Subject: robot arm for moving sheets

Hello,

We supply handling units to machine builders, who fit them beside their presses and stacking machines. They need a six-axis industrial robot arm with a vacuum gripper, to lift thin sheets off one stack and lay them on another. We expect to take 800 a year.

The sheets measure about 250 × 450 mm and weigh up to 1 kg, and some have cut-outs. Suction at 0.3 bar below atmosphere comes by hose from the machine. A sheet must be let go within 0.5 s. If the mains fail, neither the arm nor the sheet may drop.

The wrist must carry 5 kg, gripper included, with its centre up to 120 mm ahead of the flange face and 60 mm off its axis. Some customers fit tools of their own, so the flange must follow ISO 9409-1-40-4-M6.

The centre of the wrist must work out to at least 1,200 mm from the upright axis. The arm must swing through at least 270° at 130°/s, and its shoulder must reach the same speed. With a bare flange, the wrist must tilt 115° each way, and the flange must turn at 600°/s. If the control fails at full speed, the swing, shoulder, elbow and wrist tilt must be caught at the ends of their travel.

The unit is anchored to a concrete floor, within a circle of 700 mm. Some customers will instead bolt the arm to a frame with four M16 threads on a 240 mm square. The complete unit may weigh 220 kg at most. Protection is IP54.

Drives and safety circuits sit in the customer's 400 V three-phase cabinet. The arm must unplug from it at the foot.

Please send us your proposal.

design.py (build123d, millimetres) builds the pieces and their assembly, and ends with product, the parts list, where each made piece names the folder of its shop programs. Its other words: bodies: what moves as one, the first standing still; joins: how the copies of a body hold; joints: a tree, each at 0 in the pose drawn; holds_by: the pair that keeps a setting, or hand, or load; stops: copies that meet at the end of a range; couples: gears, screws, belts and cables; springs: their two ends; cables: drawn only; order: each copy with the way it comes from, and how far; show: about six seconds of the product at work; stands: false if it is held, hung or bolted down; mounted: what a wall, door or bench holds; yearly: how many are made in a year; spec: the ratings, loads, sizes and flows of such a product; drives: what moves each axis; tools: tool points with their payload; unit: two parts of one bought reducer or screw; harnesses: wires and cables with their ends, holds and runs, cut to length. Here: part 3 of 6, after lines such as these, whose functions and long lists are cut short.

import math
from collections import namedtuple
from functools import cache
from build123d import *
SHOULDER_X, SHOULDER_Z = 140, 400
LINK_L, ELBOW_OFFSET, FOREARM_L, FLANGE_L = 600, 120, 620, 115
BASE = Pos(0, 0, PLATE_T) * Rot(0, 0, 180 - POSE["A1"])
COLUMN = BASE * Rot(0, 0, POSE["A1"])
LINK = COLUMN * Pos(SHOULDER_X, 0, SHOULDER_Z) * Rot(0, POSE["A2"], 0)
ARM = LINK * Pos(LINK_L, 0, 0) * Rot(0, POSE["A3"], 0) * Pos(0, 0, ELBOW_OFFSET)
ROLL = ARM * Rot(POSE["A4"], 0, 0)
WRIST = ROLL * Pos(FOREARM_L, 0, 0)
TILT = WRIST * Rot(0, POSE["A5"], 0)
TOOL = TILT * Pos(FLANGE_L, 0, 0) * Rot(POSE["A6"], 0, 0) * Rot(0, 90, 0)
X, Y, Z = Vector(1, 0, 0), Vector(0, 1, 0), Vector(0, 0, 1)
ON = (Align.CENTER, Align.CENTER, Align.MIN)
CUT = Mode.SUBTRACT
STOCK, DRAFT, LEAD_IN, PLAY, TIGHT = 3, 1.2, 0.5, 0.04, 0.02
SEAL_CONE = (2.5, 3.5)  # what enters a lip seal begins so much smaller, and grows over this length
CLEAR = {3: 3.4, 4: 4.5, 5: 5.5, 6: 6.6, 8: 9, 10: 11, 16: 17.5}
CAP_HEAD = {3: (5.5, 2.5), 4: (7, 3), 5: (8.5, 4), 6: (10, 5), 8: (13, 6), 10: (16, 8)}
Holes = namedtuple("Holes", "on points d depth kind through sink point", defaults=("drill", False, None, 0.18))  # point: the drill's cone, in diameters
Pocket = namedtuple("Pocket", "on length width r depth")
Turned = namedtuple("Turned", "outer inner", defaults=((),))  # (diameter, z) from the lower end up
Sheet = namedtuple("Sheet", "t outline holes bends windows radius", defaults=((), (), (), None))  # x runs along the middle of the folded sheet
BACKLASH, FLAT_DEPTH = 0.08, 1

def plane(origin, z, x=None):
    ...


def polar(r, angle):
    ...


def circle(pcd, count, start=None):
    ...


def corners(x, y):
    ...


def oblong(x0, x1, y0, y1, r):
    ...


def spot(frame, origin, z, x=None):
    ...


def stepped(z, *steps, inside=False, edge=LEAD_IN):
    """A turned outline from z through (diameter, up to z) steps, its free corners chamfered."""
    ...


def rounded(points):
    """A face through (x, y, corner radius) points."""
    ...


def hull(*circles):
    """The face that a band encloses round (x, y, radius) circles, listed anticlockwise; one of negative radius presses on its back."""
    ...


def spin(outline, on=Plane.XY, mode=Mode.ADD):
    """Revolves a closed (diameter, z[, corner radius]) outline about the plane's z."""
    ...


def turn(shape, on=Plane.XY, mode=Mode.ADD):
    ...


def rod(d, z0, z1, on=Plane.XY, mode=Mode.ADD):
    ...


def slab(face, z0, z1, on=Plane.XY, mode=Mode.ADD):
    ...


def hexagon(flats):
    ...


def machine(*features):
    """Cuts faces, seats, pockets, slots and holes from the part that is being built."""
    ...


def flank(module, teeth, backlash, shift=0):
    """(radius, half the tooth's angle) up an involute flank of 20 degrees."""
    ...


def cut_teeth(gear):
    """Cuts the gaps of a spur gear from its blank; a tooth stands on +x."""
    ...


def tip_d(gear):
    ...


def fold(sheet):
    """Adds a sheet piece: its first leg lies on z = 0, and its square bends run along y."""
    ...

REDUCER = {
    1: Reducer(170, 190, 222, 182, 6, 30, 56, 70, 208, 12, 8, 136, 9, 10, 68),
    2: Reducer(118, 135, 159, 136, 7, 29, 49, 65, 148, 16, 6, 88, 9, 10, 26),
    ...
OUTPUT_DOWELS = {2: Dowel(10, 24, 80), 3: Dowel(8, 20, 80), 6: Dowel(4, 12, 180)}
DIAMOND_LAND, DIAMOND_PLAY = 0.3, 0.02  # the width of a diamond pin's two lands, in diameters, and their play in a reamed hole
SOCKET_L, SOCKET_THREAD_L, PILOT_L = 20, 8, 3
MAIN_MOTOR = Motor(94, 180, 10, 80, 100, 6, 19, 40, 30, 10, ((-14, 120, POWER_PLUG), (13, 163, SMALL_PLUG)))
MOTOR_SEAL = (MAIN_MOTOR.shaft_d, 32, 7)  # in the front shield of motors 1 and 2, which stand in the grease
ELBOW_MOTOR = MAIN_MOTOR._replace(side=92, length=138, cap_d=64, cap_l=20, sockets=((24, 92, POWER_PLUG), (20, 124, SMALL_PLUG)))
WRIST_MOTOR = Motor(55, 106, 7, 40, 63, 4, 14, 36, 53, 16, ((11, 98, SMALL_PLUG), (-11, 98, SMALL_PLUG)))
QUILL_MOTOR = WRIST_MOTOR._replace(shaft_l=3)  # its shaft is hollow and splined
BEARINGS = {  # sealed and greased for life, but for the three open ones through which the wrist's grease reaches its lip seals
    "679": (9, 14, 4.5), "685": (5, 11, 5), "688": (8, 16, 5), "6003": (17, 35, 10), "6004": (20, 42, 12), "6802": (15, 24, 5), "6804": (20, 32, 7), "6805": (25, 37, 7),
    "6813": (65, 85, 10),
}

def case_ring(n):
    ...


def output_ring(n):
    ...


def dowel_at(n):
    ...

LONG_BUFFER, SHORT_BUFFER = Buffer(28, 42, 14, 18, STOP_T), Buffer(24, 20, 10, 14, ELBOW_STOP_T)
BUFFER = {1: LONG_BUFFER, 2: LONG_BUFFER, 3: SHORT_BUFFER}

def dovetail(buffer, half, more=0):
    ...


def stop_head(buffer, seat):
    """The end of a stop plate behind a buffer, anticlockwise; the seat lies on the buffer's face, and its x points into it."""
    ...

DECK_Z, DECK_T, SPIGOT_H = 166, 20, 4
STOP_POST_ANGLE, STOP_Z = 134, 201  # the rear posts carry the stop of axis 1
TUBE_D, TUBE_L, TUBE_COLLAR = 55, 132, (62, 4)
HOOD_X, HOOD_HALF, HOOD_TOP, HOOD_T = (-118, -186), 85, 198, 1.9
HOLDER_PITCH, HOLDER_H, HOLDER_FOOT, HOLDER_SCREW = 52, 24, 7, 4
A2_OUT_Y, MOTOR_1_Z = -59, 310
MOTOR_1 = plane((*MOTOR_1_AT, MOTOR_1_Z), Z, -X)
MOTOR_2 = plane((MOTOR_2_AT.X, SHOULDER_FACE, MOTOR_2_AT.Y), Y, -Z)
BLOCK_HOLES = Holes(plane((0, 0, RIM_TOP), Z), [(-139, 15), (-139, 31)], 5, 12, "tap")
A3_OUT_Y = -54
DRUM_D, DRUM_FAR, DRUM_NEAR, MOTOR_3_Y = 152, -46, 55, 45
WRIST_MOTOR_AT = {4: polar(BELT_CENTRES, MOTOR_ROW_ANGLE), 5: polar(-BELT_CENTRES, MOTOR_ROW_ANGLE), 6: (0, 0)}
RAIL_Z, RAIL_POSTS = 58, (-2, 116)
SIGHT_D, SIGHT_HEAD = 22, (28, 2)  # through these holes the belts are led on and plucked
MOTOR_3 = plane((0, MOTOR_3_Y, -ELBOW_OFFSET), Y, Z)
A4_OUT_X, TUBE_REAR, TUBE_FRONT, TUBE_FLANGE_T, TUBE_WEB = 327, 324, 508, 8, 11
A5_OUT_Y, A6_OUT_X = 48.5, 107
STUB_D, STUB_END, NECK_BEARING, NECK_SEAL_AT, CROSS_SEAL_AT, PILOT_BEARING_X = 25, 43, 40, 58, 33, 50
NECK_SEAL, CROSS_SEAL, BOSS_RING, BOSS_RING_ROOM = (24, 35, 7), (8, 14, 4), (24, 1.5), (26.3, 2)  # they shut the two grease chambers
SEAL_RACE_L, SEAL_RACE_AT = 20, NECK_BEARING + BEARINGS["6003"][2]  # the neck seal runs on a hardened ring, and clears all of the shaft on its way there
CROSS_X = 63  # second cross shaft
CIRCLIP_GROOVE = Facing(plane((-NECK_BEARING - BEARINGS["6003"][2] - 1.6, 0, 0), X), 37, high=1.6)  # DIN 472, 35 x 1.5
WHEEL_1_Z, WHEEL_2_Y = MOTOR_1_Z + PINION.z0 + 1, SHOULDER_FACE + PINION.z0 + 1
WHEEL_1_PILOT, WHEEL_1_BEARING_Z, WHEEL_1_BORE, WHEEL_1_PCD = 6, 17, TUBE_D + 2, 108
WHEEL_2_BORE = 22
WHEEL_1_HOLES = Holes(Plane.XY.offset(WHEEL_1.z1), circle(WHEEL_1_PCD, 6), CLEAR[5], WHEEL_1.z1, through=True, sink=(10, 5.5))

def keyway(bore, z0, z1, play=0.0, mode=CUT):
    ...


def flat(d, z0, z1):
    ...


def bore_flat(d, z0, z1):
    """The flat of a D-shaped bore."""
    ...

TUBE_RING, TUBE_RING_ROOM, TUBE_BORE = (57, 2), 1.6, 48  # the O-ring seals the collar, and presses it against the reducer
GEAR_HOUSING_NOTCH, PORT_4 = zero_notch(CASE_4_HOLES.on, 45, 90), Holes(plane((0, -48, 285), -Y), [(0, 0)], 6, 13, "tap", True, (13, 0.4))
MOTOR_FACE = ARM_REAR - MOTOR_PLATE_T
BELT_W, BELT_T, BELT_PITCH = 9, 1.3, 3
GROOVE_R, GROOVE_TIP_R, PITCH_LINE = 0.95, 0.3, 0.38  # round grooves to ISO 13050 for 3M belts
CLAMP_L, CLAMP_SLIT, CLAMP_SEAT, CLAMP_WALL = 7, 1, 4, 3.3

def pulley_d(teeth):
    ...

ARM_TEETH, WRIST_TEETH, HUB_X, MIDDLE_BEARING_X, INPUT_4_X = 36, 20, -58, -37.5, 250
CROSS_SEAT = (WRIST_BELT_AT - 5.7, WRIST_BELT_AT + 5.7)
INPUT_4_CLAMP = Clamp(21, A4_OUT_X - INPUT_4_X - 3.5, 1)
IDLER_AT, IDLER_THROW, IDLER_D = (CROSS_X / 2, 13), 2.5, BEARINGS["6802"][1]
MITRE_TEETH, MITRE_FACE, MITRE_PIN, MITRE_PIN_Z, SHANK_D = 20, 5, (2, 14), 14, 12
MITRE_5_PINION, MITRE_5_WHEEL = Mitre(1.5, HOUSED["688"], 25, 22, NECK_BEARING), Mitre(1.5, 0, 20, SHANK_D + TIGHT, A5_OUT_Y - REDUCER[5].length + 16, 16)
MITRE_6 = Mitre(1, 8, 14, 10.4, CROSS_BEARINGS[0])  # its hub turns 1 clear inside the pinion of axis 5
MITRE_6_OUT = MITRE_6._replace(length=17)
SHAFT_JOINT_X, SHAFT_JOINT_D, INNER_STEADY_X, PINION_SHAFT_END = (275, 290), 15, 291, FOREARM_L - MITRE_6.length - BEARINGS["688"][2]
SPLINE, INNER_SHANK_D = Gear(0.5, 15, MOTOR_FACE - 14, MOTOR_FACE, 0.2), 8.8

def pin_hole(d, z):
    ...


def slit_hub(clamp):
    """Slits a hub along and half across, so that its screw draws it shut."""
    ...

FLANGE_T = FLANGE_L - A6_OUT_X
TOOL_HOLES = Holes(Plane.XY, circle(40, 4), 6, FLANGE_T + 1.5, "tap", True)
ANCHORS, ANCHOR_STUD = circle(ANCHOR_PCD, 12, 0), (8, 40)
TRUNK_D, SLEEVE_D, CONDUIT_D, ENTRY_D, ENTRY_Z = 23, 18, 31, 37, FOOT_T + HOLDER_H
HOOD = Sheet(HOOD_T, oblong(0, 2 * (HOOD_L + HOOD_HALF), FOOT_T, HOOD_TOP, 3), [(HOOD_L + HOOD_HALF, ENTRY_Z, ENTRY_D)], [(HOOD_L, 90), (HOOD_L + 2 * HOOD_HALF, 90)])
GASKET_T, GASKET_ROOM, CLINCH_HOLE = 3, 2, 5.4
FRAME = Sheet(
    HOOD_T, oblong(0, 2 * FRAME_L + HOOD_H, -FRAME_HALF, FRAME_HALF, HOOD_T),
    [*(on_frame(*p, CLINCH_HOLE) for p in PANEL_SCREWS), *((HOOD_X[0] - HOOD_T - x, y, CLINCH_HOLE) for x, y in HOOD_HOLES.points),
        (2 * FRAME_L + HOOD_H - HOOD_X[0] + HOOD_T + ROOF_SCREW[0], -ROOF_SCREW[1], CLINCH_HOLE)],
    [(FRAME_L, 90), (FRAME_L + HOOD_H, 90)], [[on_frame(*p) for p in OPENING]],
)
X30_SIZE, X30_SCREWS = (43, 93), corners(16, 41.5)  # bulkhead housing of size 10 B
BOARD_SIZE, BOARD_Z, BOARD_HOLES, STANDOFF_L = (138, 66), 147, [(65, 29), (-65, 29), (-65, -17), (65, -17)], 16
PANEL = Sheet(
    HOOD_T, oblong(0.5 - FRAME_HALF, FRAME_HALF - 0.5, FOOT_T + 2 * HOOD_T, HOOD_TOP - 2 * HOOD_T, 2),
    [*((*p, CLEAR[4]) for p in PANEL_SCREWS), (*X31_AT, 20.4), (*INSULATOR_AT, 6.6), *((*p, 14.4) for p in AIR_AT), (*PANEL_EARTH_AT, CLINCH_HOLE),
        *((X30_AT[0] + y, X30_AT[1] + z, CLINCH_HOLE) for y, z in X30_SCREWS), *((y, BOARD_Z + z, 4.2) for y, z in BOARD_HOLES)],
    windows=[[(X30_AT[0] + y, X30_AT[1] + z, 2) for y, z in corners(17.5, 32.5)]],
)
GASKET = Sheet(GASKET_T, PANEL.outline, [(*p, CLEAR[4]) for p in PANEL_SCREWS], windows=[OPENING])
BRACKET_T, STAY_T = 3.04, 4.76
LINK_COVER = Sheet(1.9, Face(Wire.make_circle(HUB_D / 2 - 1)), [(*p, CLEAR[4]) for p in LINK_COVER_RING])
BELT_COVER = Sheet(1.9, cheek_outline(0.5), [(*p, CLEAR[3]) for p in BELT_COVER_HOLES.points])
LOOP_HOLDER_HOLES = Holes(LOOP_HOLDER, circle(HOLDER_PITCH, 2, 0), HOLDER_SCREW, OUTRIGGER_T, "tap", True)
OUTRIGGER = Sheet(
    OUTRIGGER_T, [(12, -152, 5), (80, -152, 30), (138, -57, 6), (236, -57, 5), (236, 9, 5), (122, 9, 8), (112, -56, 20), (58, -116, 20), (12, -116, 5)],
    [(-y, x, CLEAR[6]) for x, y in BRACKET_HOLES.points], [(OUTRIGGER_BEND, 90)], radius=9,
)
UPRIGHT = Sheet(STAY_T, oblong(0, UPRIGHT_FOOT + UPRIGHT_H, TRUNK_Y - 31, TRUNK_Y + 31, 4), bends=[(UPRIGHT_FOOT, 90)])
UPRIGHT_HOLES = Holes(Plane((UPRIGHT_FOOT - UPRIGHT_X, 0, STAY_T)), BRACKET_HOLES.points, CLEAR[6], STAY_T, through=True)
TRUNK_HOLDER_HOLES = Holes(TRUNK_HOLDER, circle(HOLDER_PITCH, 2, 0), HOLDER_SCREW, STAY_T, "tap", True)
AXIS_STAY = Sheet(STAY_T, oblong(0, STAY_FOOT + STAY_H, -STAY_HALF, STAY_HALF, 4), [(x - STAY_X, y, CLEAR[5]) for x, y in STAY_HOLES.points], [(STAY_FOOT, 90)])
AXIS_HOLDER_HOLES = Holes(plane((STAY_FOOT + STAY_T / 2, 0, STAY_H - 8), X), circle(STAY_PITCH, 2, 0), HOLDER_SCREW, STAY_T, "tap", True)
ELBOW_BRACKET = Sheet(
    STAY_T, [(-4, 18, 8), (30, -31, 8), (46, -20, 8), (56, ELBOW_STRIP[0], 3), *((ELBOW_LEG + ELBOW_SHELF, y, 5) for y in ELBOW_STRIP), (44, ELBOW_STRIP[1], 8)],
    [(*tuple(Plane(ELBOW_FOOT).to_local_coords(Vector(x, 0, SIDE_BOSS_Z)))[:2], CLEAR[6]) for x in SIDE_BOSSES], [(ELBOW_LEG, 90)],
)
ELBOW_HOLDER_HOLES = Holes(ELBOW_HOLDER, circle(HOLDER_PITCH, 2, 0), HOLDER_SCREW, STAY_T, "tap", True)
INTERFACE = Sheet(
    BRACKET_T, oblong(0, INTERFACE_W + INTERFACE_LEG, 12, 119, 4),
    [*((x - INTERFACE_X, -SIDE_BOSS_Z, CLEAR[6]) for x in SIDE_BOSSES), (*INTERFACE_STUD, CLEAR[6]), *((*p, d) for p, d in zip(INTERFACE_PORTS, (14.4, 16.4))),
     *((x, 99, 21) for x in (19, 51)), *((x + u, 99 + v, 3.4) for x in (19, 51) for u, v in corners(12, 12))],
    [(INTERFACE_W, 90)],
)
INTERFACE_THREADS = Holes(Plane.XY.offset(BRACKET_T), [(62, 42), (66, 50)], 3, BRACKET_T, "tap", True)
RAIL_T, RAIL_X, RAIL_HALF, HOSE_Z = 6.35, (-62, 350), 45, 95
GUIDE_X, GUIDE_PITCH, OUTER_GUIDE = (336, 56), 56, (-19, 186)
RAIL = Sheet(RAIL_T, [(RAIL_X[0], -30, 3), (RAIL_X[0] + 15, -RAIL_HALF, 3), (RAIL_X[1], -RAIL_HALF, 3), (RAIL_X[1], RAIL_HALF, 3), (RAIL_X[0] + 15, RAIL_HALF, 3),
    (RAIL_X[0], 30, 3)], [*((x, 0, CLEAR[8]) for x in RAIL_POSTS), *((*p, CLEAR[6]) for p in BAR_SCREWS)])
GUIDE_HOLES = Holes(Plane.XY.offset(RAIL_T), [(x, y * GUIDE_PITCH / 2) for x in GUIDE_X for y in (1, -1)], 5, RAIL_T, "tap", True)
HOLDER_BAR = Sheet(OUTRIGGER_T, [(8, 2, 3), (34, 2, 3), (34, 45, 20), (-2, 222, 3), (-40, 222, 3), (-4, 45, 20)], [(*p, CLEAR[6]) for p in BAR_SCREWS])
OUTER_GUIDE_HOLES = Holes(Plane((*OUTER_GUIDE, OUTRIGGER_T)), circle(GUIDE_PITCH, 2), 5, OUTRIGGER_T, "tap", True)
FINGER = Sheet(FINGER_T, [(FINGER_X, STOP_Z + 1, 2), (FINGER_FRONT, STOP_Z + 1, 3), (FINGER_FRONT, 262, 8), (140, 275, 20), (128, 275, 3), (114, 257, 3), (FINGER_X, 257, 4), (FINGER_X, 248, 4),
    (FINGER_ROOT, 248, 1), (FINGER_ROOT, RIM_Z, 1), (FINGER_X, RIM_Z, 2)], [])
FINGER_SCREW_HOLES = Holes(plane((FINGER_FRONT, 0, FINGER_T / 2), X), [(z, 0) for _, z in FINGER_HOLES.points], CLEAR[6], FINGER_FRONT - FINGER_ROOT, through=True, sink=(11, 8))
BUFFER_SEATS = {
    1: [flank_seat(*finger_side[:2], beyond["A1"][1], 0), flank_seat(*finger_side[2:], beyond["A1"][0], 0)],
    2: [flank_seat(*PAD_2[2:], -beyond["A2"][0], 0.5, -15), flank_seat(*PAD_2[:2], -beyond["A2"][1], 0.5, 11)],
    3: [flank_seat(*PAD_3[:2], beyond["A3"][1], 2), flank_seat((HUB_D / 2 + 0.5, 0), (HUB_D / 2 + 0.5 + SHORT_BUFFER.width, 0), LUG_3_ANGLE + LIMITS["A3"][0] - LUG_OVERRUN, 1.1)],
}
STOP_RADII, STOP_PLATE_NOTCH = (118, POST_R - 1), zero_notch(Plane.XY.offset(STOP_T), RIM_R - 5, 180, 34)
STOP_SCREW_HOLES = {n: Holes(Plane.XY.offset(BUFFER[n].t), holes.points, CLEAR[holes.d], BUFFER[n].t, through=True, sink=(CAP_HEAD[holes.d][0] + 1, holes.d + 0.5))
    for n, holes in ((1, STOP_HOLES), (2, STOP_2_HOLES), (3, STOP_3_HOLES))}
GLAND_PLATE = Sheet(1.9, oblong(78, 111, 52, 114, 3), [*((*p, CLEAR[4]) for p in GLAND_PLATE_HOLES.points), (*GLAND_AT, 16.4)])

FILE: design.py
BLOCK_X, BLOCK_Y, BLOCK_H, BLOCK_TIE_Z = (-147, -113), (6, 40), 48, 30
BLOCK_SCREW_HOLES = Holes(Plane.XY.offset(BLOCK_H), BLOCK_HOLES.points, CLEAR[5], BLOCK_H, through=True, sink=(9.5, 8))
BLOCK_TIE_HOLES = Holes(plane((BLOCK_X[1], sum(BLOCK_Y) / 2, BLOCK_TIE_Z), X), [(0, 7), (0, -7)], 6, BLOCK_X[1] - BLOCK_X[0], through=True)


def sheet_piece(sheet, *holes):
    with BuildPart() as part:
        fold(sheet)
        machine(*holes)
    return part.part


def make_connector_hood():
    return sheet_piece(HOOD)


def make_box_frame():
    return sheet_piece(FRAME)


def make_panel_gasket():
    return sheet_piece(GASKET)


def make_connector_panel():
    return sheet_piece(PANEL)


def make_link_cover():
    return sheet_piece(LINK_COVER)


def make_belt_cover():
    return sheet_piece(BELT_COVER)


def make_outrigger():
    return sheet_piece(OUTRIGGER, LOOP_HOLDER_HOLES)


def make_upright():
    return sheet_piece(UPRIGHT, UPRIGHT_HOLES, TRUNK_HOLDER_HOLES)


def make_axis_stay():
    return sheet_piece(AXIS_STAY, AXIS_HOLDER_HOLES)


def make_elbow_bracket():
    return sheet_piece(ELBOW_BRACKET, ELBOW_HOLDER_HOLES)


def make_interface_plate():
    return sheet_piece(INTERFACE, INTERFACE_THREADS)


def make_hose_rail():
    return sheet_piece(RAIL, GUIDE_HOLES)


def make_holder_bar():
    return sheet_piece(HOLDER_BAR, OUTER_GUIDE_HOLES)


def make_stop_finger():
    return sheet_piece(FINGER, FINGER_SCREW_HOLES)


def stop_plate_outline(n):
    first, second = (stop_head(BUFFER[n], seat) for seat in BUFFER_SEATS[n])
    if n == 2:
        return rounded([*first[1:-1], (-120, -49, 20), (-100, -81, 60), *second[:-1], (-44, -72, 10)])
    if n == 3:
        return rounded([*first[1:], (123, 45, 10), (118, 66, 8), *second[1:]])
    with BuildSketch(mode=Mode.PRIVATE) as sketch:
        Circle(STOP_RADII[1])
        Polygon((0, 0), polar(400, STOP_POST_ANGLE - 10), polar(400, 10 - STOP_POST_ANGLE), align=None, mode=Mode.INTERSECT)
        Circle(STOP_RADII[0], mode=CUT)
        fillet(sketch.vertices(), 3)
        add(rounded([(-130, 26), *first[1:], *second[:-1], (-130, -26)]))
    return sketch.face()


def stop_plate(n):
    with BuildPart() as part:
        slab(stop_plate_outline(n), 0, BUFFER[n].t)
        machine(STOP_SCREW_HOLES[n], *[STOP_PLATE_NOTCH] * (n == 1))
    return part.part


def make_stop_plate():
    return stop_plate(1)


def make_shoulder_stop():
    return stop_plate(2)


def make_elbow_stop():
    return stop_plate(3)


def buffer_block(buffer):
    with BuildPart() as part:
        slab(rounded([(0, -buffer.width / 2, 3), (0, buffer.width / 2, 3), *dovetail(buffer, buffer.width / 2, 0.2)]), 0, buffer.t)
    return part.part


def make_buffer():
    return buffer_block(LONG_BUFFER)


def make_elbow_buffer():
    return buffer_block(SHORT_BUFFER)


def make_gland_plate():
    return sheet_piece(GLAND_PLATE)


def make_cable_block():
    with BuildPart() as part:
        slab(rounded(oblong(*BLOCK_X, *BLOCK_Y, 0)), 0, BLOCK_H)
        machine(BLOCK_SCREW_HOLES, BLOCK_TIE_HOLES)
    return part.part


def make_resolver_board():
    with BuildPart() as part:
        Box(*BOARD_SIZE, 1.6, align=ON)
        with Locations(*BOARD_HOLES):
            Hole(1.6)
    return part.part


# ---------------------------------------------------------------- vacuum gripper; z runs from the tool flange toward the work
GRIPPER_HALF, LID_Z, TRAY_T = (113, 213), 82, 12
CHAMBER_HALF, CHAMBER_DEPTH, RIB_W = (97, 197), 7, 6  # ribs between the rows keep lid and floor apart under vacuum
SEAL_CORD, SEAL_GROOVE = 3, (3.969, 2.3)
YOKE_HALF, YOKE_LEG, YOKE_BOLT = 35, 75, (28, 65)
ANGLE_LEG, ANGLE_FOOT, ANGLE_SCREW = 23, 22, (45, 51)
PORT_Y, PORT_D = 132, 22
CUP_PITCH, CUP_COUNT = (17, 55), (12, 8)
TRAY_Z = LID_Z + BRACKET_T
CUPS = [((i - (CUP_COUNT[0] - 1) / 2) * CUP_PITCH[0], (k - (CUP_COUNT[1] - 1) / 2) * CUP_PITCH[1]) for k in range(CUP_COUNT[1]) for i in range(CUP_COUNT[0])]
RIM_X, RIM_Y = (half - 5.5 for half in GRIPPER_HALF)
RIM_SCREWS = [(x, k * RIM_Y / 2) for x in (-RIM_X, RIM_X) for k in range(-2, 3)] + [(0, RIM_Y), (0, -RIM_Y)]
gripper_outline = oblong(-GRIPPER_HALF[0], GRIPPER_HALF[0], -GRIPPER_HALF[1], GRIPPER_HALF[1], 5)
cell_ends = [[max(-CHAMBER_HALF[1], min(y + way * (CUP_PITCH[1] - RIB_W) / 2, CHAMBER_HALF[1])) for way in (-1, 1)] for _, y in CUPS[::CUP_COUNT[0]]]
CHAMBER = [
    *(Pocket(plane((0, (y0 + y1) / 2, 0), -Z), 2 * CHAMBER_HALF[0], y1 - y0, 5, CHAMBER_DEPTH) for y0, y1 in cell_ends),
    *(Pocket(plane((way * ANGLE_SCREW[0], 0, 0), -Z), 20, 2 * CHAMBER_HALF[1] - 30, 5, CHAMBER_DEPTH) for way in (1, -1)),
]
seal_line = lambda out=0: rounded([(x, y, 9 + out) for x, y in corners(*(half + 4 + out for half in CHAMBER_HALF))])
CUP_HOLES = Holes(plane((0, 0, CHAMBER_DEPTH), -Z), CUPS, 4, TRAY_T - CHAMBER_DEPTH, through=True)
RIM_HOLES = Holes(plane((0, 0, 0), -Z), RIM_SCREWS, CLEAR[4], TRAY_T, through=True)
LID = Sheet(BRACKET_T, gripper_outline, [*((*p, CLEAR[4]) for p in RIM_SCREWS), *((*p, CLEAR[5]) for p in corners(*ANGLE_SCREW)), (0, PORT_Y, PORT_D), (0, -PORT_Y, PORT_D)])
yoke_x = lambda z, way: YOKE_LEG + YOKE_HALF + way * (YOKE_HALF + z - BRACKET_T / 2)
yoke_side = [(yoke_x(z, way), half, r) for way in (-1, 1) for z, half, r in [(YOKE_LEG + BRACKET_T / 2, 50, 2), (66, 50, 6), (58, 35, 8)][::-way]]
YOKE = Sheet(
    BRACKET_T, yoke_side + [(x, -y, r) for x, y, r in yoke_side[::-1]],
    [*((yoke_x(YOKE_BOLT[1], way), y, CLEAR[5]) for way, y in corners(1, YOKE_BOLT[0])), *((YOKE_LEG + YOKE_HALF + x, y, CLEAR[6]) for x, y in TOOL_HOLES.points),
        (YOKE_LEG + YOKE_HALF, 20, 6.2)],
    [(YOKE_LEG, 90), (YOKE_LEG + 2 * YOKE_HALF, 90)],
    [oblong(yoke_x(15, way), yoke_x(53, way), -22, 22, 6) for way in (1, -1)],
)
YOKE_AT = spot(TOOL, (0, YOKE_HALF + BRACKET_T / 2, YOKE_LEG + BRACKET_T / 2), -Y, -Z)
ANGLE_Y = YOKE_HALF + BRACKET_T + ANGLE_FOOT
ANGLE = Sheet(
    BRACKET_T, oblong(0, ANGLE_FOOT + ANGLE_LEG, -53, 53, 5),
    [hole for way in (1, -1) for hole in ((ANGLE_Y - ANGLE_SCREW[1], way * ANGLE_SCREW[0], CLEAR[5]), (ANGLE_FOOT + LID_Z - BRACKET_T / 2 - YOKE_BOLT[1], way * YOKE_BOLT[0], CLEAR[5]))],
    [(ANGLE_FOOT, 90)],
)
HOSE_BORE, HOSE_GRIP = 25, 0.4
SPIGOT = Turned(stepped(-22, (HOSE_BORE + HOSE_GRIP, -4), (53, 0), (PORT_D - 0.3, 4)), stepped(-22, (18, 4), inside=True))
SPIGOT_HOLES = Holes(plane((0, 0, -4), -Z), circle(44, 4), CLEAR[4], 4, through=True)
# The gripper holds only while suction lasts, and still lacks the catches for a mains failure. Without power the brass valve is open, the vent valve shut, and a flap in the hose nipple keeps air from running back. One output reverses both valves
# to let go, and a vacuum switch reports the grip. The bleed is plugged, and is opened only to free the work by hand. Vent valve and switch stand behind the yoke
VENT_AT, SWITCH_AT, VENT_SIZE, SWITCH_SIZE = (-11, -84), (11, -84), (19, 40), (16, 30)

BLEED_AT, BLEED_BORE, BLEED_H = (36, 150), 3, 11
BLEED_ARM = plane((0, 0, BLEED_H), Y)
BLEED_BEND = Edge.make_tangent_arc((0, 22, BLEED_H), Y, (0, 43, 8))
BLEED_END = plane(BLEED_BEND @ 1 + (BLEED_BEND % 1) * 9, BLEED_BEND % 1)
LID_THREADS = [Holes(Plane.XY.offset(BRACKET_T), points, d, BRACKET_T, "tap", True)
    for points, d in (([(x, y + way * PORT_Y) for way in (1, -1) for x, y in SPIGOT_HOLES.points], 4), ([BLEED_AT, VENT_AT, SWITCH_AT], 6))]


def make_gripper_yoke():
    return sheet_piece(YOKE)


def make_gripper_angle():
    return sheet_piece(ANGLE)


def make_gripper_lid():
    return sheet_piece(LID, *LID_THREADS)


def make_gripper_tray():
    with BuildPart() as part:
        slab(rounded(gripper_outline), 0, TRAY_T)
        machine(*CHAMBER, CUP_HOLES, RIM_HOLES)
        slab(Face(seal_line(SEAL_GROOVE[0] / 2).outer_wire(), [seal_line(-SEAL_GROOVE[0] / 2).outer_wire()]), 0, SEAL_GROOVE[1], mode=CUT)
    return part.part


def make_hose_spigot():
    with BuildPart() as part:
        turn(SPIGOT)
        machine(SPIGOT_HOLES)
    return part.part


SUPPLY_HOSE_D, HOSE_JOINT_X, COLLAR_L = 35, 85, 30  # the two hoses are joined inside the spring collar, ahead of the rear guide
SPRING_D, SPRING_WIRE, SPRING_X, MAIN_HOSE_D = 44, 2.6, (HOSE_JOINT_X + COLLAR_L / 2, GUIDE_X[0] - 14), 36  # the thinnest wire that coils to this size
SPRING_SEAT_D = SPRING_D - 2 * SPRING_WIRE - 0.2
HOSE_TRAVEL = 150  # the wrist draws so much hose through the guides, and the spring takes it back


def make_return_spring():
    with BuildPart() as part:
        rod(SPRING_D, 0, SPRING_X[1] - SPRING_X[0])
        Hole(SPRING_D / 2 - SPRING_WIRE)
    return part.part


# ---------------------------------------------------------------- bought units
def carrier_outline(r, play):
    """A reducer's carrier, with the collar of its main bearings."""
    collar, neck = min(r.out_d + 4, r.pilot_d - 3) + play, min(r.out_d, r.pilot_d - 8) + play
    z0, z1 = r.head_z + 1 - play, r.seat_z + 1 + play
    return [(r.out_d - PLAY + play, 0), (r.out_d - PLAY + play, z0), (collar, z0), (collar, z1), (neck, z1), (neck, r.length)]


def input_outline(n, play):
    """The part of a reducer's input that runs in the carrier."""
    r = REDUCER[n]
    z0, z1, z2 = 0.45 * r.length - play, 0.7 * r.length - play, 0.85 * r.length + play
    return [(r.journal_d + play, z0), (r.journal_d + play, z1), (r.journal_d + 10 + play, z1), (r.journal_d + 10 + play, z2), (r.journal_d + play, z2), (r.journal_d + play, r.length)]


# Through the bores of outputs 5 and 6 an anvil backs the input while its gear or bearing is pressed on; then the fork shuts the one, and a sealed plug the other
ANVIL_PORT = Holes(plane((0, 0, 0), -Z), [(0, 0)], 8, 11.5, "tap", True)
THROUGH_BORE = {1: TUBE_D + 0.1, 4: INPUT_4_CLAMP.bore, 5: 19, 6: ANVIL_PORT.d}
output_depth = lambda n: 1.75 * REDUCER[n].out_m + 1.5


def make_reducer_case(n):
    r = REDUCER[n]
    with BuildPart() as part:
        turn(Turned(stepped(r.body_z, (r.body_d, r.head_z), (r.flange_d, r.seat_z), (r.pilot_d - PLAY, r.length))))
        turn(Turned(carrier_outline(r, 0.1)), mode=CUT)
        machine(Holes(Plane.XY.offset(r.seat_z), case_ring(n), CLEAR[r.case_m], r.seat_z - r.head_z, through=True))
        if n == 4:
            rod(4, r.out_d / 2 - 1, r.pilot_d / 2, plane((0, 0, A4_OUT_X - PORT_4.on.origin.Z), Y), CUT)  # grease way
    return part.part


def make_reducer_output(n):
    r = REDUCER[n]
    with BuildPart() as part:
        turn(Turned(carrier_outline(r, 0)))
        chamfer(part.faces().sort_by(Axis.Z)[0].edges(), LEAD_IN)
        turn(Turned(input_outline(n, 0.1)), mode=CUT)
        if n in THROUGH_BORE:
            Hole(THROUGH_BORE[n] / 2)
        with Locations(*output_ring(n)):
            Cylinder(r.out_m / 2, output_depth(n), align=ON, mode=CUT)
        if n in OUTPUT_DOWELS:
            with Locations(dowel_at(n)):
                grip = TIGHT / 2 if n == 6 else 0  # a diamond pin has its interference on its own shank
                Cylinder((OUTPUT_DOWELS[n].d - grip) / 2, OUTPUT_DOWELS[n].length / 2, align=ON, mode=CUT)
    return part.part


def make_reducer_input(n):
    r = REDUCER[n]
    with BuildPart() as part:
        turn(Turned(input_outline(n, 0)))
        if n == 1:
            seat = WHEEL_1_Z - DECK_Z
            turn(Turned(stepped(r.length - 1, (r.journal_d, seat - 10), (WHEEL_1_PCD + 12, seat), (r.journal_d - PLAY, seat + WHEEL_1_PILOT))))
            Hole(WHEEL_1_BORE / 2)
            machine(Holes(Plane.XY.offset(seat), WHEEL_1_HOLES.points, 5, 10, "tap", True))
        elif n == 2:
            seat = WHEEL_2_Y - A2_OUT_Y
            turn(Turned(stepped(r.length - 1, (r.journal_d, seat), (WHEEL_2_BORE - PLAY / 2, seat + 28), (20, seat + 40))))
            keyway(WHEEL_2_BORE, seat + 2, seat + 22, PLAY, Mode.ADD)
        elif n == 3:
            end = MOTOR_3_Y - A3_OUT_Y - 5
            turn(Turned([(r.journal_d, r.length), (r.journal_d, end - SEAL_CONE[1]), (r.journal_d - SEAL_CONE[0], end)]))
            rod(ELBOW_MOTOR.shaft_d, end - 36, end, mode=CUT)
            keyway(ELBOW_MOTOR.shaft_d, end - 36, end)
        elif n == 4:
            end = A4_OUT_X - INPUT_4_X
            rod(r.journal_d, r.length, end)
            rod(35, end - CLAMP_L, end)
            rod(THROUGH_BORE[n], 0, end, mode=CUT)
            slit_hub(INPUT_4_CLAMP)
        elif n == 5:
            Hole(SHANK_D / 2)
            bore_flat(SHANK_D, r.length - MITRE_5_WHEEL.collar_l, r.length - 2)
        else:
            apex, end = A6_OUT_X - CROSS_X, A6_OUT_X - PILOT_BEARING_X
            turn(Turned(stepped(r.length - 1, (r.journal_d, apex - MITRE_6_OUT.length), (MITRE_6.bore, apex - 9), (6.5, end - 5), (5, end), edge=0.2)))
            machine(pin_hole(MITRE_6.bore, apex - MITRE_PIN_Z))
    return part.part


def socket_planes(motor, swivel):
    """The mouth of each angled socket; at no swivel it points along the shaft."""
    way = Vector(math.sin(math.radians(swivel)), 0, -math.cos(math.radians(swivel)))
    return [plane(Vector(across, motor.side / 2 + plug.d / 2 + 3, along) + way * SOCKET_L, way, Y) for across, along, plug in motor.sockets]


def make_motor(motor, swivel):
    half, rib = motor.side / 2, motor.pcd / 2 / math.sqrt(2) - CAP_HEAD[motor.screw][0] / 2 - 1
    arm = [(half, -rib, 2.5), (half, rib, 2.5), (rib, rib, 3)]
    body, seam = rounded([(*tuple(Vector(x, y).rotate(Axis.Z, a))[:2], r) for a in range(0, 360, 90) for x, y, r in arm]), motor.length - round(motor.side / 3)
    with BuildPart() as part:
        slab(rounded(oblong(-half, half, -half, half, half / 6)), 0, motor.flange_t)
        slab(body, motor.flange_t, motor.length)
        slab(Face(body.outer_wire().offset_2d(1), [body.outer_wire().offset_2d(-0.4)]), seam, seam + 0.6, mode=CUT)  # seam of the end cover
        chamfer(part.faces().sort_by(Axis.Z)[-1].edges(), 1.5)
        end = motor.length + motor.cap_l
        spin([(0, motor.length), (motor.cap_d, motor.length), (motor.cap_d, end, 3), (0, end)])
        rod(motor.pilot_d - PLAY, -PILOT_L, 0)
        machine(Holes(Plane.XY.offset(motor.flange_t), circle(motor.pcd, 4), CLEAR[motor.screw], motor.flange_t, through=True))
        for (across, along, plug), mouth in zip(motor.sockets, socket_planes(motor, swivel)):
            rod(plug.d - 3, half - 1, half + plug.d / 2 + 3, plane((across, 0, along), Y))
            spin([(0, -SOCKET_L - plug.d / 2), (plug.d, -SOCKET_L - plug.d / 2, 6), (plug.d, 0), (plug.thread, 0), (plug.thread, SOCKET_THREAD_L), (0, SOCKET_THREAD_L)], mouth)
        turn(Turned(rotor_outline(motor, 0.1)), mode=CUT)
        if motor == MAIN_MOTOR:
            rod(MOTOR_SEAL[1], -PILOT_L, MOTOR_SEAL[2] - PILOT_L, mode=CUT)
            spin(oblong(motor.cap_d - 3, motor.cap_d + 2, end - 7, end - 3.5, 0), mode=CUT)  # grip of the cap over the shaft's end
        if motor == ELBOW_MOTOR:
            for at in circle(motor.cap_d + 8, 4):
                rod(14, motor.length + 4, end, Plane((*at, 0)), CUT)  # flutes of the resolver cap
            spin(oblong(22, 24, end - 0.6, end, 0), mode=CUT)  # seam and slot of its screw plug
            slab(rounded(oblong(-6, 6, -0.8, 0.8, 0)), end - 1.5, end, mode=CUT)
    return part.part


def rotor_outline(motor, play):
    d, core, z0, z1 = motor.shaft_d - PLAY / 2 + play, motor.side / 2 + play, 0.15 * motor.length - play, 0.6 * motor.length + play
    return [(d, -motor.shaft_l), (d, z0), (core, z0), (core, z1), (d, z1), (d, 0.95 * motor.length + play)]


def make_rotor(motor):
    with BuildPart() as part:
        turn(Turned(rotor_outline(motor, 0)))
        chamfer(part.faces().sort_by(Axis.Z)[0].edges(), LEAD_IN)
        if motor == QUILL_MOTOR:
            socket = SPLINE._replace(z0=-motor.shaft_l, z1=SPLINE.z1 - SPLINE.z0 + 3, shift=SPLINE.shift + 0.1)
            with BuildPart(mode=CUT):
                rod(tip_d(socket), socket.z0, socket.z1)
                cut_teeth(socket)
            rod(tip_d(socket) + 0.5, -motor.shaft_l, -1, mode=CUT)
        elif motor != WRIST_MOTOR:
            keyway(motor.shaft_d, 3 - motor.shaft_l, -8, PLAY, Mode.ADD)
    return part.part


def make_plug(plug):
    with BuildPart() as part:
        turn(Turned(stepped(0, (plug.d + 1, 16), (plug.d - 1, plug.length - 9))))
        slab(hexagon(plug.d - 3), plug.length - 9, plug.length)
        rod(plug.thread, 0, SOCKET_THREAD_L + 1, mode=CUT)
    return part.part


def make_mitre_gear(gear):
    """Straight mitre gear; the cones' apex is the origin, and a gap lies on +x."""
    cone, m = gear.module * MITRE_TEETH / math.sqrt(2), gear.module
    heel = plane(Vector(1, 0, 1).normalized() * cone, (1, 0, 1), (1, 0, -1))
    rim = lambda up, k=1: (math.sqrt(2) * k * (cone + up), k * (cone - up) / math.sqrt(2))
    toe = 1 - MITRE_FACE / cone
    side = [(r, 180 / (MITRE_TEETH * math.sqrt(2)) - a) for r, a in flank(m, MITRE_TEETH * math.sqrt(2), BACKLASH)]
    side.append((side[-1][0] + m / 2, side[-1][1] + 0.8))
    gap = [heel.from_local_coords(Vector(polar(r, way * a)) - X * cone) for way in (1, -1) for r, a in side[::way]]
    with BuildPart() as part:
        back = rim(-2.2 * m)
        spin([(gear.bore, rim(-1.6 * m, toe)[1]), rim(-1.6 * m, toe), rim(m, toe), rim(m), back, (gear.hub_d, back[1]), (gear.hub_d, gear.length - gear.collar_l),
            (gear.collar_d, gear.length - gear.collar_l), (gear.collar_d, gear.length), (gear.bore, gear.length)])
        cutter = loft([Face(Wire.make_polygon([p * k for p in gap])) for k in (toe - 0.08, 1.05)], ruled=True, mode=Mode.PRIVATE)
        add([Rot(0, 0, 360 * k / MITRE_TEETH) * cutter for k in range(MITRE_TEETH)], mode=CUT)
        if gear == MITRE_5_PINION:
            bore_flat(gear.bore, FOREARM_L - PINION_SHAFT_END, gear.length)
        elif gear == MITRE_5_WHEEL:
            flat(SHANK_D, gear.length - gear.collar_l + 1, gear.length)
        else:
            machine(pin_hole(gear.hub_d, MITRE_PIN_Z))
    return part.part


def make_pulley(pulley):
    """A toothed pulley; a groove lies on +x."""
    r = pulley_d(pulley.teeth) / 2
    centre, beside = X * (r - GROOVE_TIP_R), 2 * math.degrees(math.asin((GROOVE_R + GROOVE_TIP_R) / 2 / (r - GROOVE_TIP_R)))
    tips, lands = ([Vector(polar(radius, way * beside)) for way in (1, -1)] for radius in (r - GROOVE_TIP_R, r + 0.01))
    flanks = [centre + (tip - centre).normalized() * GROOVE_R for tip in tips]
    groove = Face(Wire([
        Edge.make_three_point_arc(flanks[0], centre - X * GROOVE_R, flanks[1]), *(Edge.make_line(land, X * (r + 1)) for land in lands),
        *(Edge.make_three_point_arc(a, tip + (a + b - tip * 2).normalized() * GROOVE_TIP_R, b) for a, tip, b in zip(flanks, tips, lands))]))
    with BuildPart() as part:
        turn(pulley.blank)
        machine(*pulley.cuts)
        cutter = slab(groove, pulley.z0, pulley.z1, mode=Mode.PRIVATE)
        add([Rot(0, 0, 360 * k / pulley.teeth) * cutter for k in range(pulley.teeth)], mode=CUT)
        if pulley.clamp:
            slit_hub(pulley.clamp)
        else:
            bore_flat(8, *CROSS_SEAT)
    return part.part


def make_belt(centres, teeth, idler=()):
    band = lambda t: hull((0, 0, pulley_d(teeth) / 2 + t), (centres, 0, pulley_d(teeth) / 2 + t), *[(*idler, t - BELT_T - IDLER_D / 2)] * bool(idler))
    with BuildPart() as part:
        slab(band(BELT_T), -BELT_W / 2, BELT_W / 2)
        slab(band(0), -BELT_W / 2, BELT_W / 2, mode=CUT)
    return part.part


def make_ring(bore, outside, width):
    with BuildPart() as part:
        rod(outside, 0, width)
        Hole(bore / 2)
    return part.part


def make_o_ring(bore, cord):
    with BuildPart() as part:
        Torus((bore + cord) / 2, cord / 2)
    return part.part


def make_gripper_seal():
    path = seal_line().outer_wire()
    with BuildPart() as part:
        with BuildSketch(Plane(path @ 0, z_dir=path % 0)):
            Circle(SEAL_CORD / 2)
        sweep(path=path)
    return part.part


def make_circlip():
    with BuildPart() as part:
        add(make_ring(30.2, CIRCLIP_GROOVE.d, 1.5))
        slab(rounded(oblong(0, 20, -5, 5, 0)), 0, 2, mode=CUT)
        with Locations(polar(16.4, 24), polar(16.4, -24)):
            Hole(0.9)
    return part.part


def make_bearing_race(name, outer):
    bore, outside, width = BEARINGS[name]
    split, play = bore + 0.32 * (outside - bore), 0.05 * outer
    track = stepped(0, (split + 2 * play, 0.3 * width - play), ((bore + outside) / 2 + 2 * play, 0.7 * width + play), (split + 2 * play, width), edge=0)
    with BuildPart() as part:
        turn(Turned([(outside, 0), (outside, width)], track) if outer else Turned(track, [(bore, 0), (bore, width)]))
    return part.part


def make_lip_seal(bore, outside, width):
    lip = min(3, (outside - bore) / 4)
    with BuildPart() as part:
        spin([(outside, 0), (outside, width), (bore + 1, width), (bore, 2), (bore, 1), (bore + lip, 1), (bore + lip + 1, width - 2), (outside - lip, width - 2), (outside - lip, 0)])
    return part.part


def make_seal_race():
    d, (less, cone) = NECK_SEAL[0], SEAL_CONE
    with BuildPart() as part:
        turn(Turned([(d - less, 0), (d, cone), (d, SEAL_RACE_L - cone), (d - less, SEAL_RACE_L)], stepped(0, (BEARINGS["6003"][0] - TIGHT, SEAL_RACE_L), inside=True, edge=0.3)))
    return part.part


def shank(d, length):
    tip = min(0.12 * d, 0.6)
    return [(0, -length), (d - 2 * tip, -length), (d, tip - length), (d, 0)]


@cache
def make_cap_screw(d, length):
    head, key = CAP_HEAD[d]
    with BuildPart() as part:
        spin([*shank(d, length), (head, 0), (head, 0.9 * d), (0.9 * head, d), (0, d)])
        slab(hexagon(key), 0.45 * d, d, mode=CUT)
    return part.part


@cache
def make_button_screw(d, length):
    with BuildPart() as part:
        spin([*shank(d, length), (1.9 * d, 0), (1.9 * d, 0.08 * d), (1.72 * d, 0.22 * d), (0.76 * d, 0.55 * d), (0, 0.55 * d)])
        slab(hexagon(0.6 * d), 0.2 * d, d, mode=CUT)
    return part.part


@cache
def make_set_screw(d, length):
    with BuildPart() as part:
        spin([*shank(d, length), (0, 0)])
        slab(hexagon(d / 2), -0.39 * d, 0, mode=CUT)
    return part.part


def make_foot_bolt():
    with BuildPart() as part:
        spin([*shank(16, 45), (0, 0)])
        slab(hexagon(24), 0, 10)
    return part.part


def make_nut(d, flats_across, height):
    with BuildPart() as part:
        slab(hexagon(flats_across), 0, height)
        Hole(d / 2)
    return part.part


def make_square_nut(d, side, height):
    with BuildPart() as part:
        Box(side, side, height, align=ON)
        Hole(d / 2)
    return part.part


def make_lock_nut(d, flats_across, hexagon_h, height):
    with BuildPart() as part:
        slab(hexagon(flats_across), 0, hexagon_h)
        spin([(0, hexagon_h), (0.94 * flats_across, hexagon_h), (0.8 * flats_across, height), (0, height)])
        Hole(d / 2)
    return part.part


def make_clinch_nut():
    with BuildPart() as part:
        rod(CLINCH_HOLE, -0.9, 0)
        rod(7.9, 0, 2)
        Hole(2)
    return part.part


def make_pin(d, length):
    with BuildPart() as part:
        turn(Turned(stepped(0, (d, length), edge=min(LEAD_IN, d / 10))))
    return part.part


def make_diamond_pin(d, length, head):
    """Its head begins at z = 0 and bears on two lands, which look along y; its round shank is pressed in."""
    with BuildPart() as part:
        turn(Turned(stepped(0, (d - DIAMOND_PLAY, head), (d + TIGHT, length), edge=d / 10)))
        land = DIAMOND_LAND * d / 2
        for way in (1, -1):
            relief = [(land, d / 2), (land + d / 2 * math.tan(math.radians(30)), 0), (land, -d / 2), (d, -d / 2), (d, d / 2)]
            slab(rounded([(way * x, y) for x, y in relief]), 0, head, mode=CUT)
    return part.part


def make_sight_plug():
    with BuildPart() as part:
        turn(Turned(stepped(-7, (SIGHT_D + 1.2, 0), SIGHT_HEAD)))
        rod(SIGHT_D - 5, -7, 0, mode=CUT)
    return part.part


def make_entry_grommet():
    with BuildPart() as part:
        turn(Turned(stepped(-2, (ENTRY_D + 6, 0), (ENTRY_D, HOOD_T), (ENTRY_D + 3, HOOD_T + 2), edge=0.3)))
        Hole(TRUNK_D / 2)
    return part.part


def make_tube_grommet():
    with BuildPart() as part:
        spin([(TUBE_BORE - 4, -8, 0.8), (TUBE_BORE - 1, -8), (TUBE_BORE + 2 * PLAY, -7), (TUBE_BORE + 2 * PLAY, 0), (TUBE_D, 0), (TUBE_D, 4, 1), (TUBE_BORE - 4, 4, 4)])  # the trunk fills a quarter of it
    return part.part


def make_bleed_elbow():
    with BuildPart() as part:
        spin([(0, -BRACKET_T), (6, -BRACKET_T), (6, 0), (10, 0), (10, BLEED_H + 5, 3), (0, BLEED_H + 5)])
        slab(hexagon(11), 0, 4)
        rod(9, 0, 16, BLEED_ARM)
        rod(6, 6, 16, BLEED_ARM, CUT)
        rod(4, -2, 6, BLEED_ARM, CUT)
        rod(BLEED_BORE, -BRACKET_T, BLEED_H, mode=CUT)
    return part.part


def make_bleed_tube():
    with BuildPart() as part:
        with BuildLine() as path:
            Line(BLEED_ARM.offset(6).origin, BLEED_BEND @ 0)
            add(BLEED_BEND)
            Line(BLEED_BEND @ 1, BLEED_END.origin)
        with BuildSketch(BLEED_ARM.offset(6)):
            Circle(3)
            Circle(2, mode=CUT)
        sweep(path=path.line)
    return part.part


def make_lid_unit(d, height):
    """A small round valve or switch that screws into the lid; its leads leave the top."""
    with BuildPart() as part:
        spin([(0, -BRACKET_T), (6, -BRACKET_T), (6, 0), (10, 0), (10, 8), (d, 8), (d, height, 1.5), (0, height)])
        slab(hexagon(13), 0, 7)
        rod(BLEED_BORE, -BRACKET_T, 6, mode=CUT)
    return part.part


def make_anchor_stud():
    with BuildPart() as part:
        turn(Turned(stepped(-ANCHOR_STUD[1], (ANCHOR_STUD[0], 0))))
    return part.part


def make_suction_cup():
    with BuildPart() as part:
        spin([(1.2, -7), (3.6, -7), (5.2, -5), (4.4, -5), (4.4, 3), (9, 3), (9, 5), (11, 6.5), (7.5, 8), (11, 10), (7, 12), (10.5, 16), (9, 16), (1.2, 11)])
        slab(hexagon(8) - Face(Wire.make_circle(2)), 0, 3)
    return part.part


def make_eye_bolt():
    with BuildPart() as part:
        spin([*shank(8, 11), (20, 0), (18, 6), (0, 8)])
        with Locations(Pos(0, 0, 20) * Rot(90, 0, 0)):
            Torus(14, 4)
    return part.part


def make_cable_holder(bore, pitch=HOLDER_PITCH, ear=6):
    """Hinged holder; the bundle runs along y."""
    with BuildPart() as part:
        slab(rounded(oblong(-pitch / 2 - ear, pitch / 2 + ear, -8, 8, 4)), 0, HOLDER_FOOT)
        half = bore / 2 + 3.5
        slab(rounded([(-half, 1), (half, 1), (half, HOLDER_H + half, half - 2), (-half, HOLDER_H + half, half - 2)]), -7, 7, Plane.XZ)
        rod(bore, -9, 9, plane((0, 0, HOLDER_H), Y), CUT)
        with Locations(*circle(pitch, 2, 0)):
            Hole(CLEAR[HOLDER_SCREW] / 2)
    return part.part


GUIDE_H = HOSE_Z - RAIL_Z - RAIL_T


def make_hose_holder(bore, mouth):
    """Hose holder along x, plain or with a trumpet or a ball sleeve."""
    axis = plane((0, 0, GUIDE_H), X)
    with BuildPart() as part:
        slab(rounded(oblong(-14, 14, -GUIDE_PITCH / 2 - 7, GUIDE_PITCH / 2 + 7, 3)), 0, HOLDER_FOOT)
        slab(rounded([(-22.5, 1), (22.5, 1), (22.5, GUIDE_H + 29, 14), (-22.5, GUIDE_H + 29, 14)]), -14, 14, Plane.YZ)
        if mouth == "trumpet":
            spin([(bore, -19), (SPRING_SEAT_D, -19), (SPRING_SEAT_D, 10), (44, 10), (44, 18, 6), (56, 26), (51, 27), (bore, 19)], axis)
        if mouth == "ball":
            spin([(bore, 14), (55, 14), (55, 27, 12), (45, 38), (bore, 38)], axis)
            spin([(bore, -14), (50, -14), (50, -17), (45, -20), (bore, -20)], axis)
            for x in (-14, 11):
                slab(rounded([(-22.5, 14), (22.5, 14), (29, 22, 6), (29, GUIDE_H + 32, 18), (-29, GUIDE_H + 32, 18), (-29, 22, 6)]), x, x + 3, Plane.YZ)
            rod(9, -14, 14, plane((0, 0, GUIDE_H + 31), X))  # hinge
        rod(bore, -15, 15, axis, CUT)
        with Locations(*circle(GUIDE_PITCH, 2)):
            Hole(CLEAR[5] / 2)
    return part.part


def make_spring_collar():
    with BuildPart() as part:
        turn(Turned(stepped(-5, (SPRING_SEAT_D, 0), (50, COLLAR_L)), stepped(-5, (MAIN_HOSE_D, COLLAR_L / 2), (SUPPLY_HOSE_D, COLLAR_L), inside=True, edge=0)))
    return part.part


def ribbed_hose(path, bore, outside, pitch):
    count = 2 * round(path.length / pitch)
    stations = [plane(path @ (k / count), path % (k / count), (path % (k / count)).cross(Vector(0.6, 0.5, -0.6))) for k in range(count + 1)]
    rings = lambda d: [Wire.make_circle(d(k) / 2, on) for k, on in enumerate(stations)]
    out, inside = rings(lambda k: outside - 3.5 * (1 - k % 2)), rings(lambda k: bore)
    skins = [Face.make_surface_from_curves(a.edge(), b.edge()) for wires in (out, inside[::2]) for a, b in zip(wires, wires[1:])]
    with BuildPart() as part:
        add(Solid(Shell([*skins, Face(out[0], [inside[0]]), Face(out[-1], [inside[-1]])])).fix())
    return part.part


VALVE_X, TEE_Z, VALVE_Z, COIL_Z = -100, -2, (-34, -113), -96
COIL_GLAND, COIL_OUTLET, TOOL_PLUG_OUTLET = plane((-22, -28, 13), -X), plane((10, -28, 13), X), plane((-16, 0, 19), -X)


def make_gripper_hose(way):
    points = [Vector(x, way * y, z) for x, y, z in ((VALVE_X, 20, TEE_Z), (VALVE_X, 46, TEE_Z), (-95, 90, -6), (-70, 122, -22), (-38, 131, -24), (-9, PORT_Y, 0),
        (0, PORT_Y, 52), (0, PORT_Y, LID_Z - 4))]
    path = Wire([Edge.make_line(*points[:2]), Edge.make_spline(points[1:-1], [Y * way, Z]), Edge.make_line(*points[-2:])])
    return ribbed_hose(path, HOSE_BORE, 31.5, 5)


def make_rail_hose():
    return ribbed_hose(Edge.make_line((HOSE_JOINT_X, 0, 0), (GUIDE_X[0] + 30, 0, 0)), 29, MAIN_HOSE_D, 5)


def make_hose_clamp(bore):
    with BuildPart() as part:
        rod(bore + 1.6, -4.5, 4.5)
        rod(8, -11, 11, plane((bore / 2 + 4.2, 0, 0), Y))
        slab(hexagon(7), 11, 16, plane((bore / 2 + 4.2, 0, 0), Y))
        rod(bore, -5, 5, mode=CUT)
    return part.part


def make_hose_tee():
    with BuildPart() as part:
        turn(Turned(stepped(-42, (HOSE_BORE + HOSE_GRIP, -20), (33, 20), (HOSE_BORE + HOSE_GRIP, 42))), Plane.XZ)
        rod(30, VALVE_Z[0] - TEE_Z - 12, 0)
        slab(hexagon(34), VALVE_Z[0] - TEE_Z, VALVE_Z[0] - TEE_Z + 10)
        rod(20, -43, 43, Plane.XZ, CUT)
        rod(22, -60, 0, mode=CUT)
    return part.part


def make_vacuum_valve():
    """Brass diaphragm valve; the flow runs along z, and the coil's stem points to -x."""
    low, high = VALVE_Z
    bonnet = plane((0, 0, (low + high) / 2), -X, Z)
    with BuildPart() as part:
        rod(36, high, low)
        for z in (high, low - 14):
            slab(Rot(0, 0, 30) * hexagon(39), z, z + 14)
        loft([bonnet.offset(up).location * rounded(oblong(-half, half, 4 - half, half - 4, 7)) for up, half in ((0, 21), (17, 30))])
        slab(rounded(oblong(-32, 32, -28, 28, 7)), 17, 24, bonnet)
        slab(rounded([(0, low - 14), (0, high + 14), (-17, high + 14), (-17, high + 18), (-4, high + 18), (-4, low - 14)]), -21, 21, Plane.XZ)  # ribs
        spin([(0, 23), (46, 23), (36, 30, 6), (0, 31)], bonnet)
        for point in corners(25, 21):
            slab(Pos(*point) * hexagon(8), 24, 28, bonnet)
        slab(rounded(oblong(-33, 33, -29, 29, 7)) - rounded(oblong(-31.5, 31.5, -27.5, 27.5, 6.5)), 20, 20.6, bonnet, CUT)  # seam of the bonnet
        slab(rounded([(-18, high + 20), (-18, high + 25), (9, low - 15), (11, low - 19)]), -19, 19, Plane.XZ)  # the seat's slanting wall
        turn(Turned(stepped(23, (9, 29), (7, 32))), plane((0, 0, low - 13), -X))  # pilot screw
        turn(Turned(stepped(23, (17, 33), (10, 60))), plane((0, 0, COIL_Z), -X))
        rod(24, high, low, mode=CUT)
        for z in (high, low - 13):
            rod(30, z, z + 13, mode=CUT)
    return part.part


def make_valve_coil():
    with BuildPart() as part:
        Box(22, 28, 26, align=ON)
        fillet(part.edges(), 1.5)
        slab(hexagon(14), 26, 28.5)  # its nut
        Hole(5)
        slab(rounded(oblong(-10, 10, 2, 24, 2)), 14, 40, Plane.XZ)  # plug to EN 175301-803 on the far side
        slab(hexagon(14), -12, 0, COIL_GLAND)
    return part.part


def make_tool_socket():
    with BuildPart() as part:
        turn(Turned(stepped(-10, (16, 0), (12, 13))))
        slab(hexagon(19), 0, 5)
    return part.part


def make_blanked_gland():
    with BuildPart() as part:
        spin([(0, -7), (16, -7), (16, 6), (17, 6), (17, 14, 4), (9, 14), (9, 12), (0, 12)])
        slab(hexagon(19), 0, 4)
    return part.part


def make_tool_plug():
    with BuildPart() as part:
        spin([(0, 0), (16, 0), (16, 27, 4), (0, 27)])
        rod(10, -16, 0, TOOL_PLUG_OUTLET)
        rod(12, 0, 9, mode=CUT)
    return part.part


def make_hose_nipple():
    with BuildPart() as part:
        turn(Turned(stepped(-12, (30, 0), (32, 22), (29 + HOSE_GRIP, 42))))
        slab(hexagon(35), 0, 11)
        Hole(12)
    return part.part


def make_air_valve():
    with BuildPart() as part:
        Box(36, 22, 16, align=ON)
        chamfer(part.edges(), 1.5)
        for way in (1, -1):
            slab(hexagon(12), 17, 25, plane((0, 0, 9), X * way))
        with Locations((10, 0), (-10, 0)):
            Hole(CLEAR[4] / 2)
    return part.part


def make_bulkhead(thread, flats_across, length):
    with BuildPart() as part:
        turn(Turned(stepped(-10, (thread, 0), (flats_across - 3, length - 3), (flats_across - 1, length))))
        slab(hexagon(flats_across), 0, length / 2)
        Hole(thread / 2 - 3)
    return part.part


def make_air_fitting():
    with BuildPart() as part:
        turn(Turned(stepped(-10, (14, 45), (11, 47), (16, 50))))  # the release collar ends it
        for flats, z0, z1 in ((19, 0, 5), (19, 12, 30), (15, 32, 44)):
            slab(hexagon(flats), z0, z1)
        Hole(4)
    return part.part


def make_blanking_plug(d):
    with BuildPart() as part:
        turn(Turned(stepped(-2 * d, (d + PLAY, 0), (d + 2, d / 2), edge=0.3)))
    return part.part


def make_insulator():
    with BuildPart() as part:
        spin([(0, 0), (22, 0), (27, 6, 2), (27, 16, 2), (20, 22), (0, 22)])
        rod(6, 0, 10, mode=CUT)
        rod(6, 12, 22, mode=CUT)
    return part.part


def make_motor_socket():
    with BuildPart() as part:
        slab(rounded(oblong(-X30_SIZE[0] / 2, X30_SIZE[0] / 2, -X30_SIZE[1] / 2, X30_SIZE[1] / 2, 4)), 0, 4)
        slab(rounded(oblong(-20, 20, -36.5, 36.5, 4)), 4, 24)
        slab(rounded(oblong(-17, 17, -32, 32, 3)), -6, 0)
        slab(rounded(oblong(-17, 17, -32, 32, 3)), 10, 24, mode=CUT)
        with Locations(*X30_SCREWS):
            Hole(CLEAR[4] / 2)
    return part.part


# ---------------------------------------------------------------- places
def mitre_pair(frame, apex, first, second, turned=0):
    """The places of two mitre gears in mesh whose hubs point along first and second."""
    return spot(frame, apex, first, second) * Rot(0, 0, turned), spot(frame, apex, second, first) * Rot(0, 0, (180 / MITRE_TEETH - turned) % (360 / MITRE_TEETH))

def set_screw(frame, shaft_d, z, length):
    return spot(frame, Y * (shaft_d / 2 + length) + Z * z, Y, Z)


REDUCER_AT = {
    1: COLUMN * Pos(0, 0, DECK_Z), 2: spot(COLUMN, (SHOULDER_X, A2_OUT_Y, SHOULDER_Z), Y), 3: spot(ARM, (0, A3_OUT_Y, -ELBOW_OFFSET), Y),
    4: spot(ARM, (A4_OUT_X, 0, 0), -X), 5: spot(WRIST, (0, A5_OUT_Y, 0), -Y), 6: spot(TILT, (A6_OUT_X, 0, 0), -X),
}
OUTPUT_AT = {
    1: BASE * Pos(0, 0, DECK_Z), 2: spot(LINK, (0, A2_OUT_Y, 0), Y), 3: spot(LINK, (LINK_L, A3_OUT_Y, 0), Y),
    4: spot(ROLL, (A4_OUT_X, 0, 0), -X), 5: spot(TILT, (0, A5_OUT_Y, 0), -Y), 6: spot(TOOL, (0, 0, -FLANGE_T), -Z),
}
MOTOR_AT = {
    1: COLUMN * MOTOR_1.location * Rot(0, 0, 180), 2: COLUMN * MOTOR_2.location, 3: ARM * MOTOR_3.location,
    **{n: spot(ARM, (MOTOR_FACE, *at), -X) for n, at in WRIST_MOTOR_AT.items()},
}
SHAFT_LINE = spot(ARM, (0, 0, 0), X, Z)
PULLEY_LINE = {n: spot(ARM, (0, *at), X, Z) for n, at in WRIST_MOTOR_AT.items()}
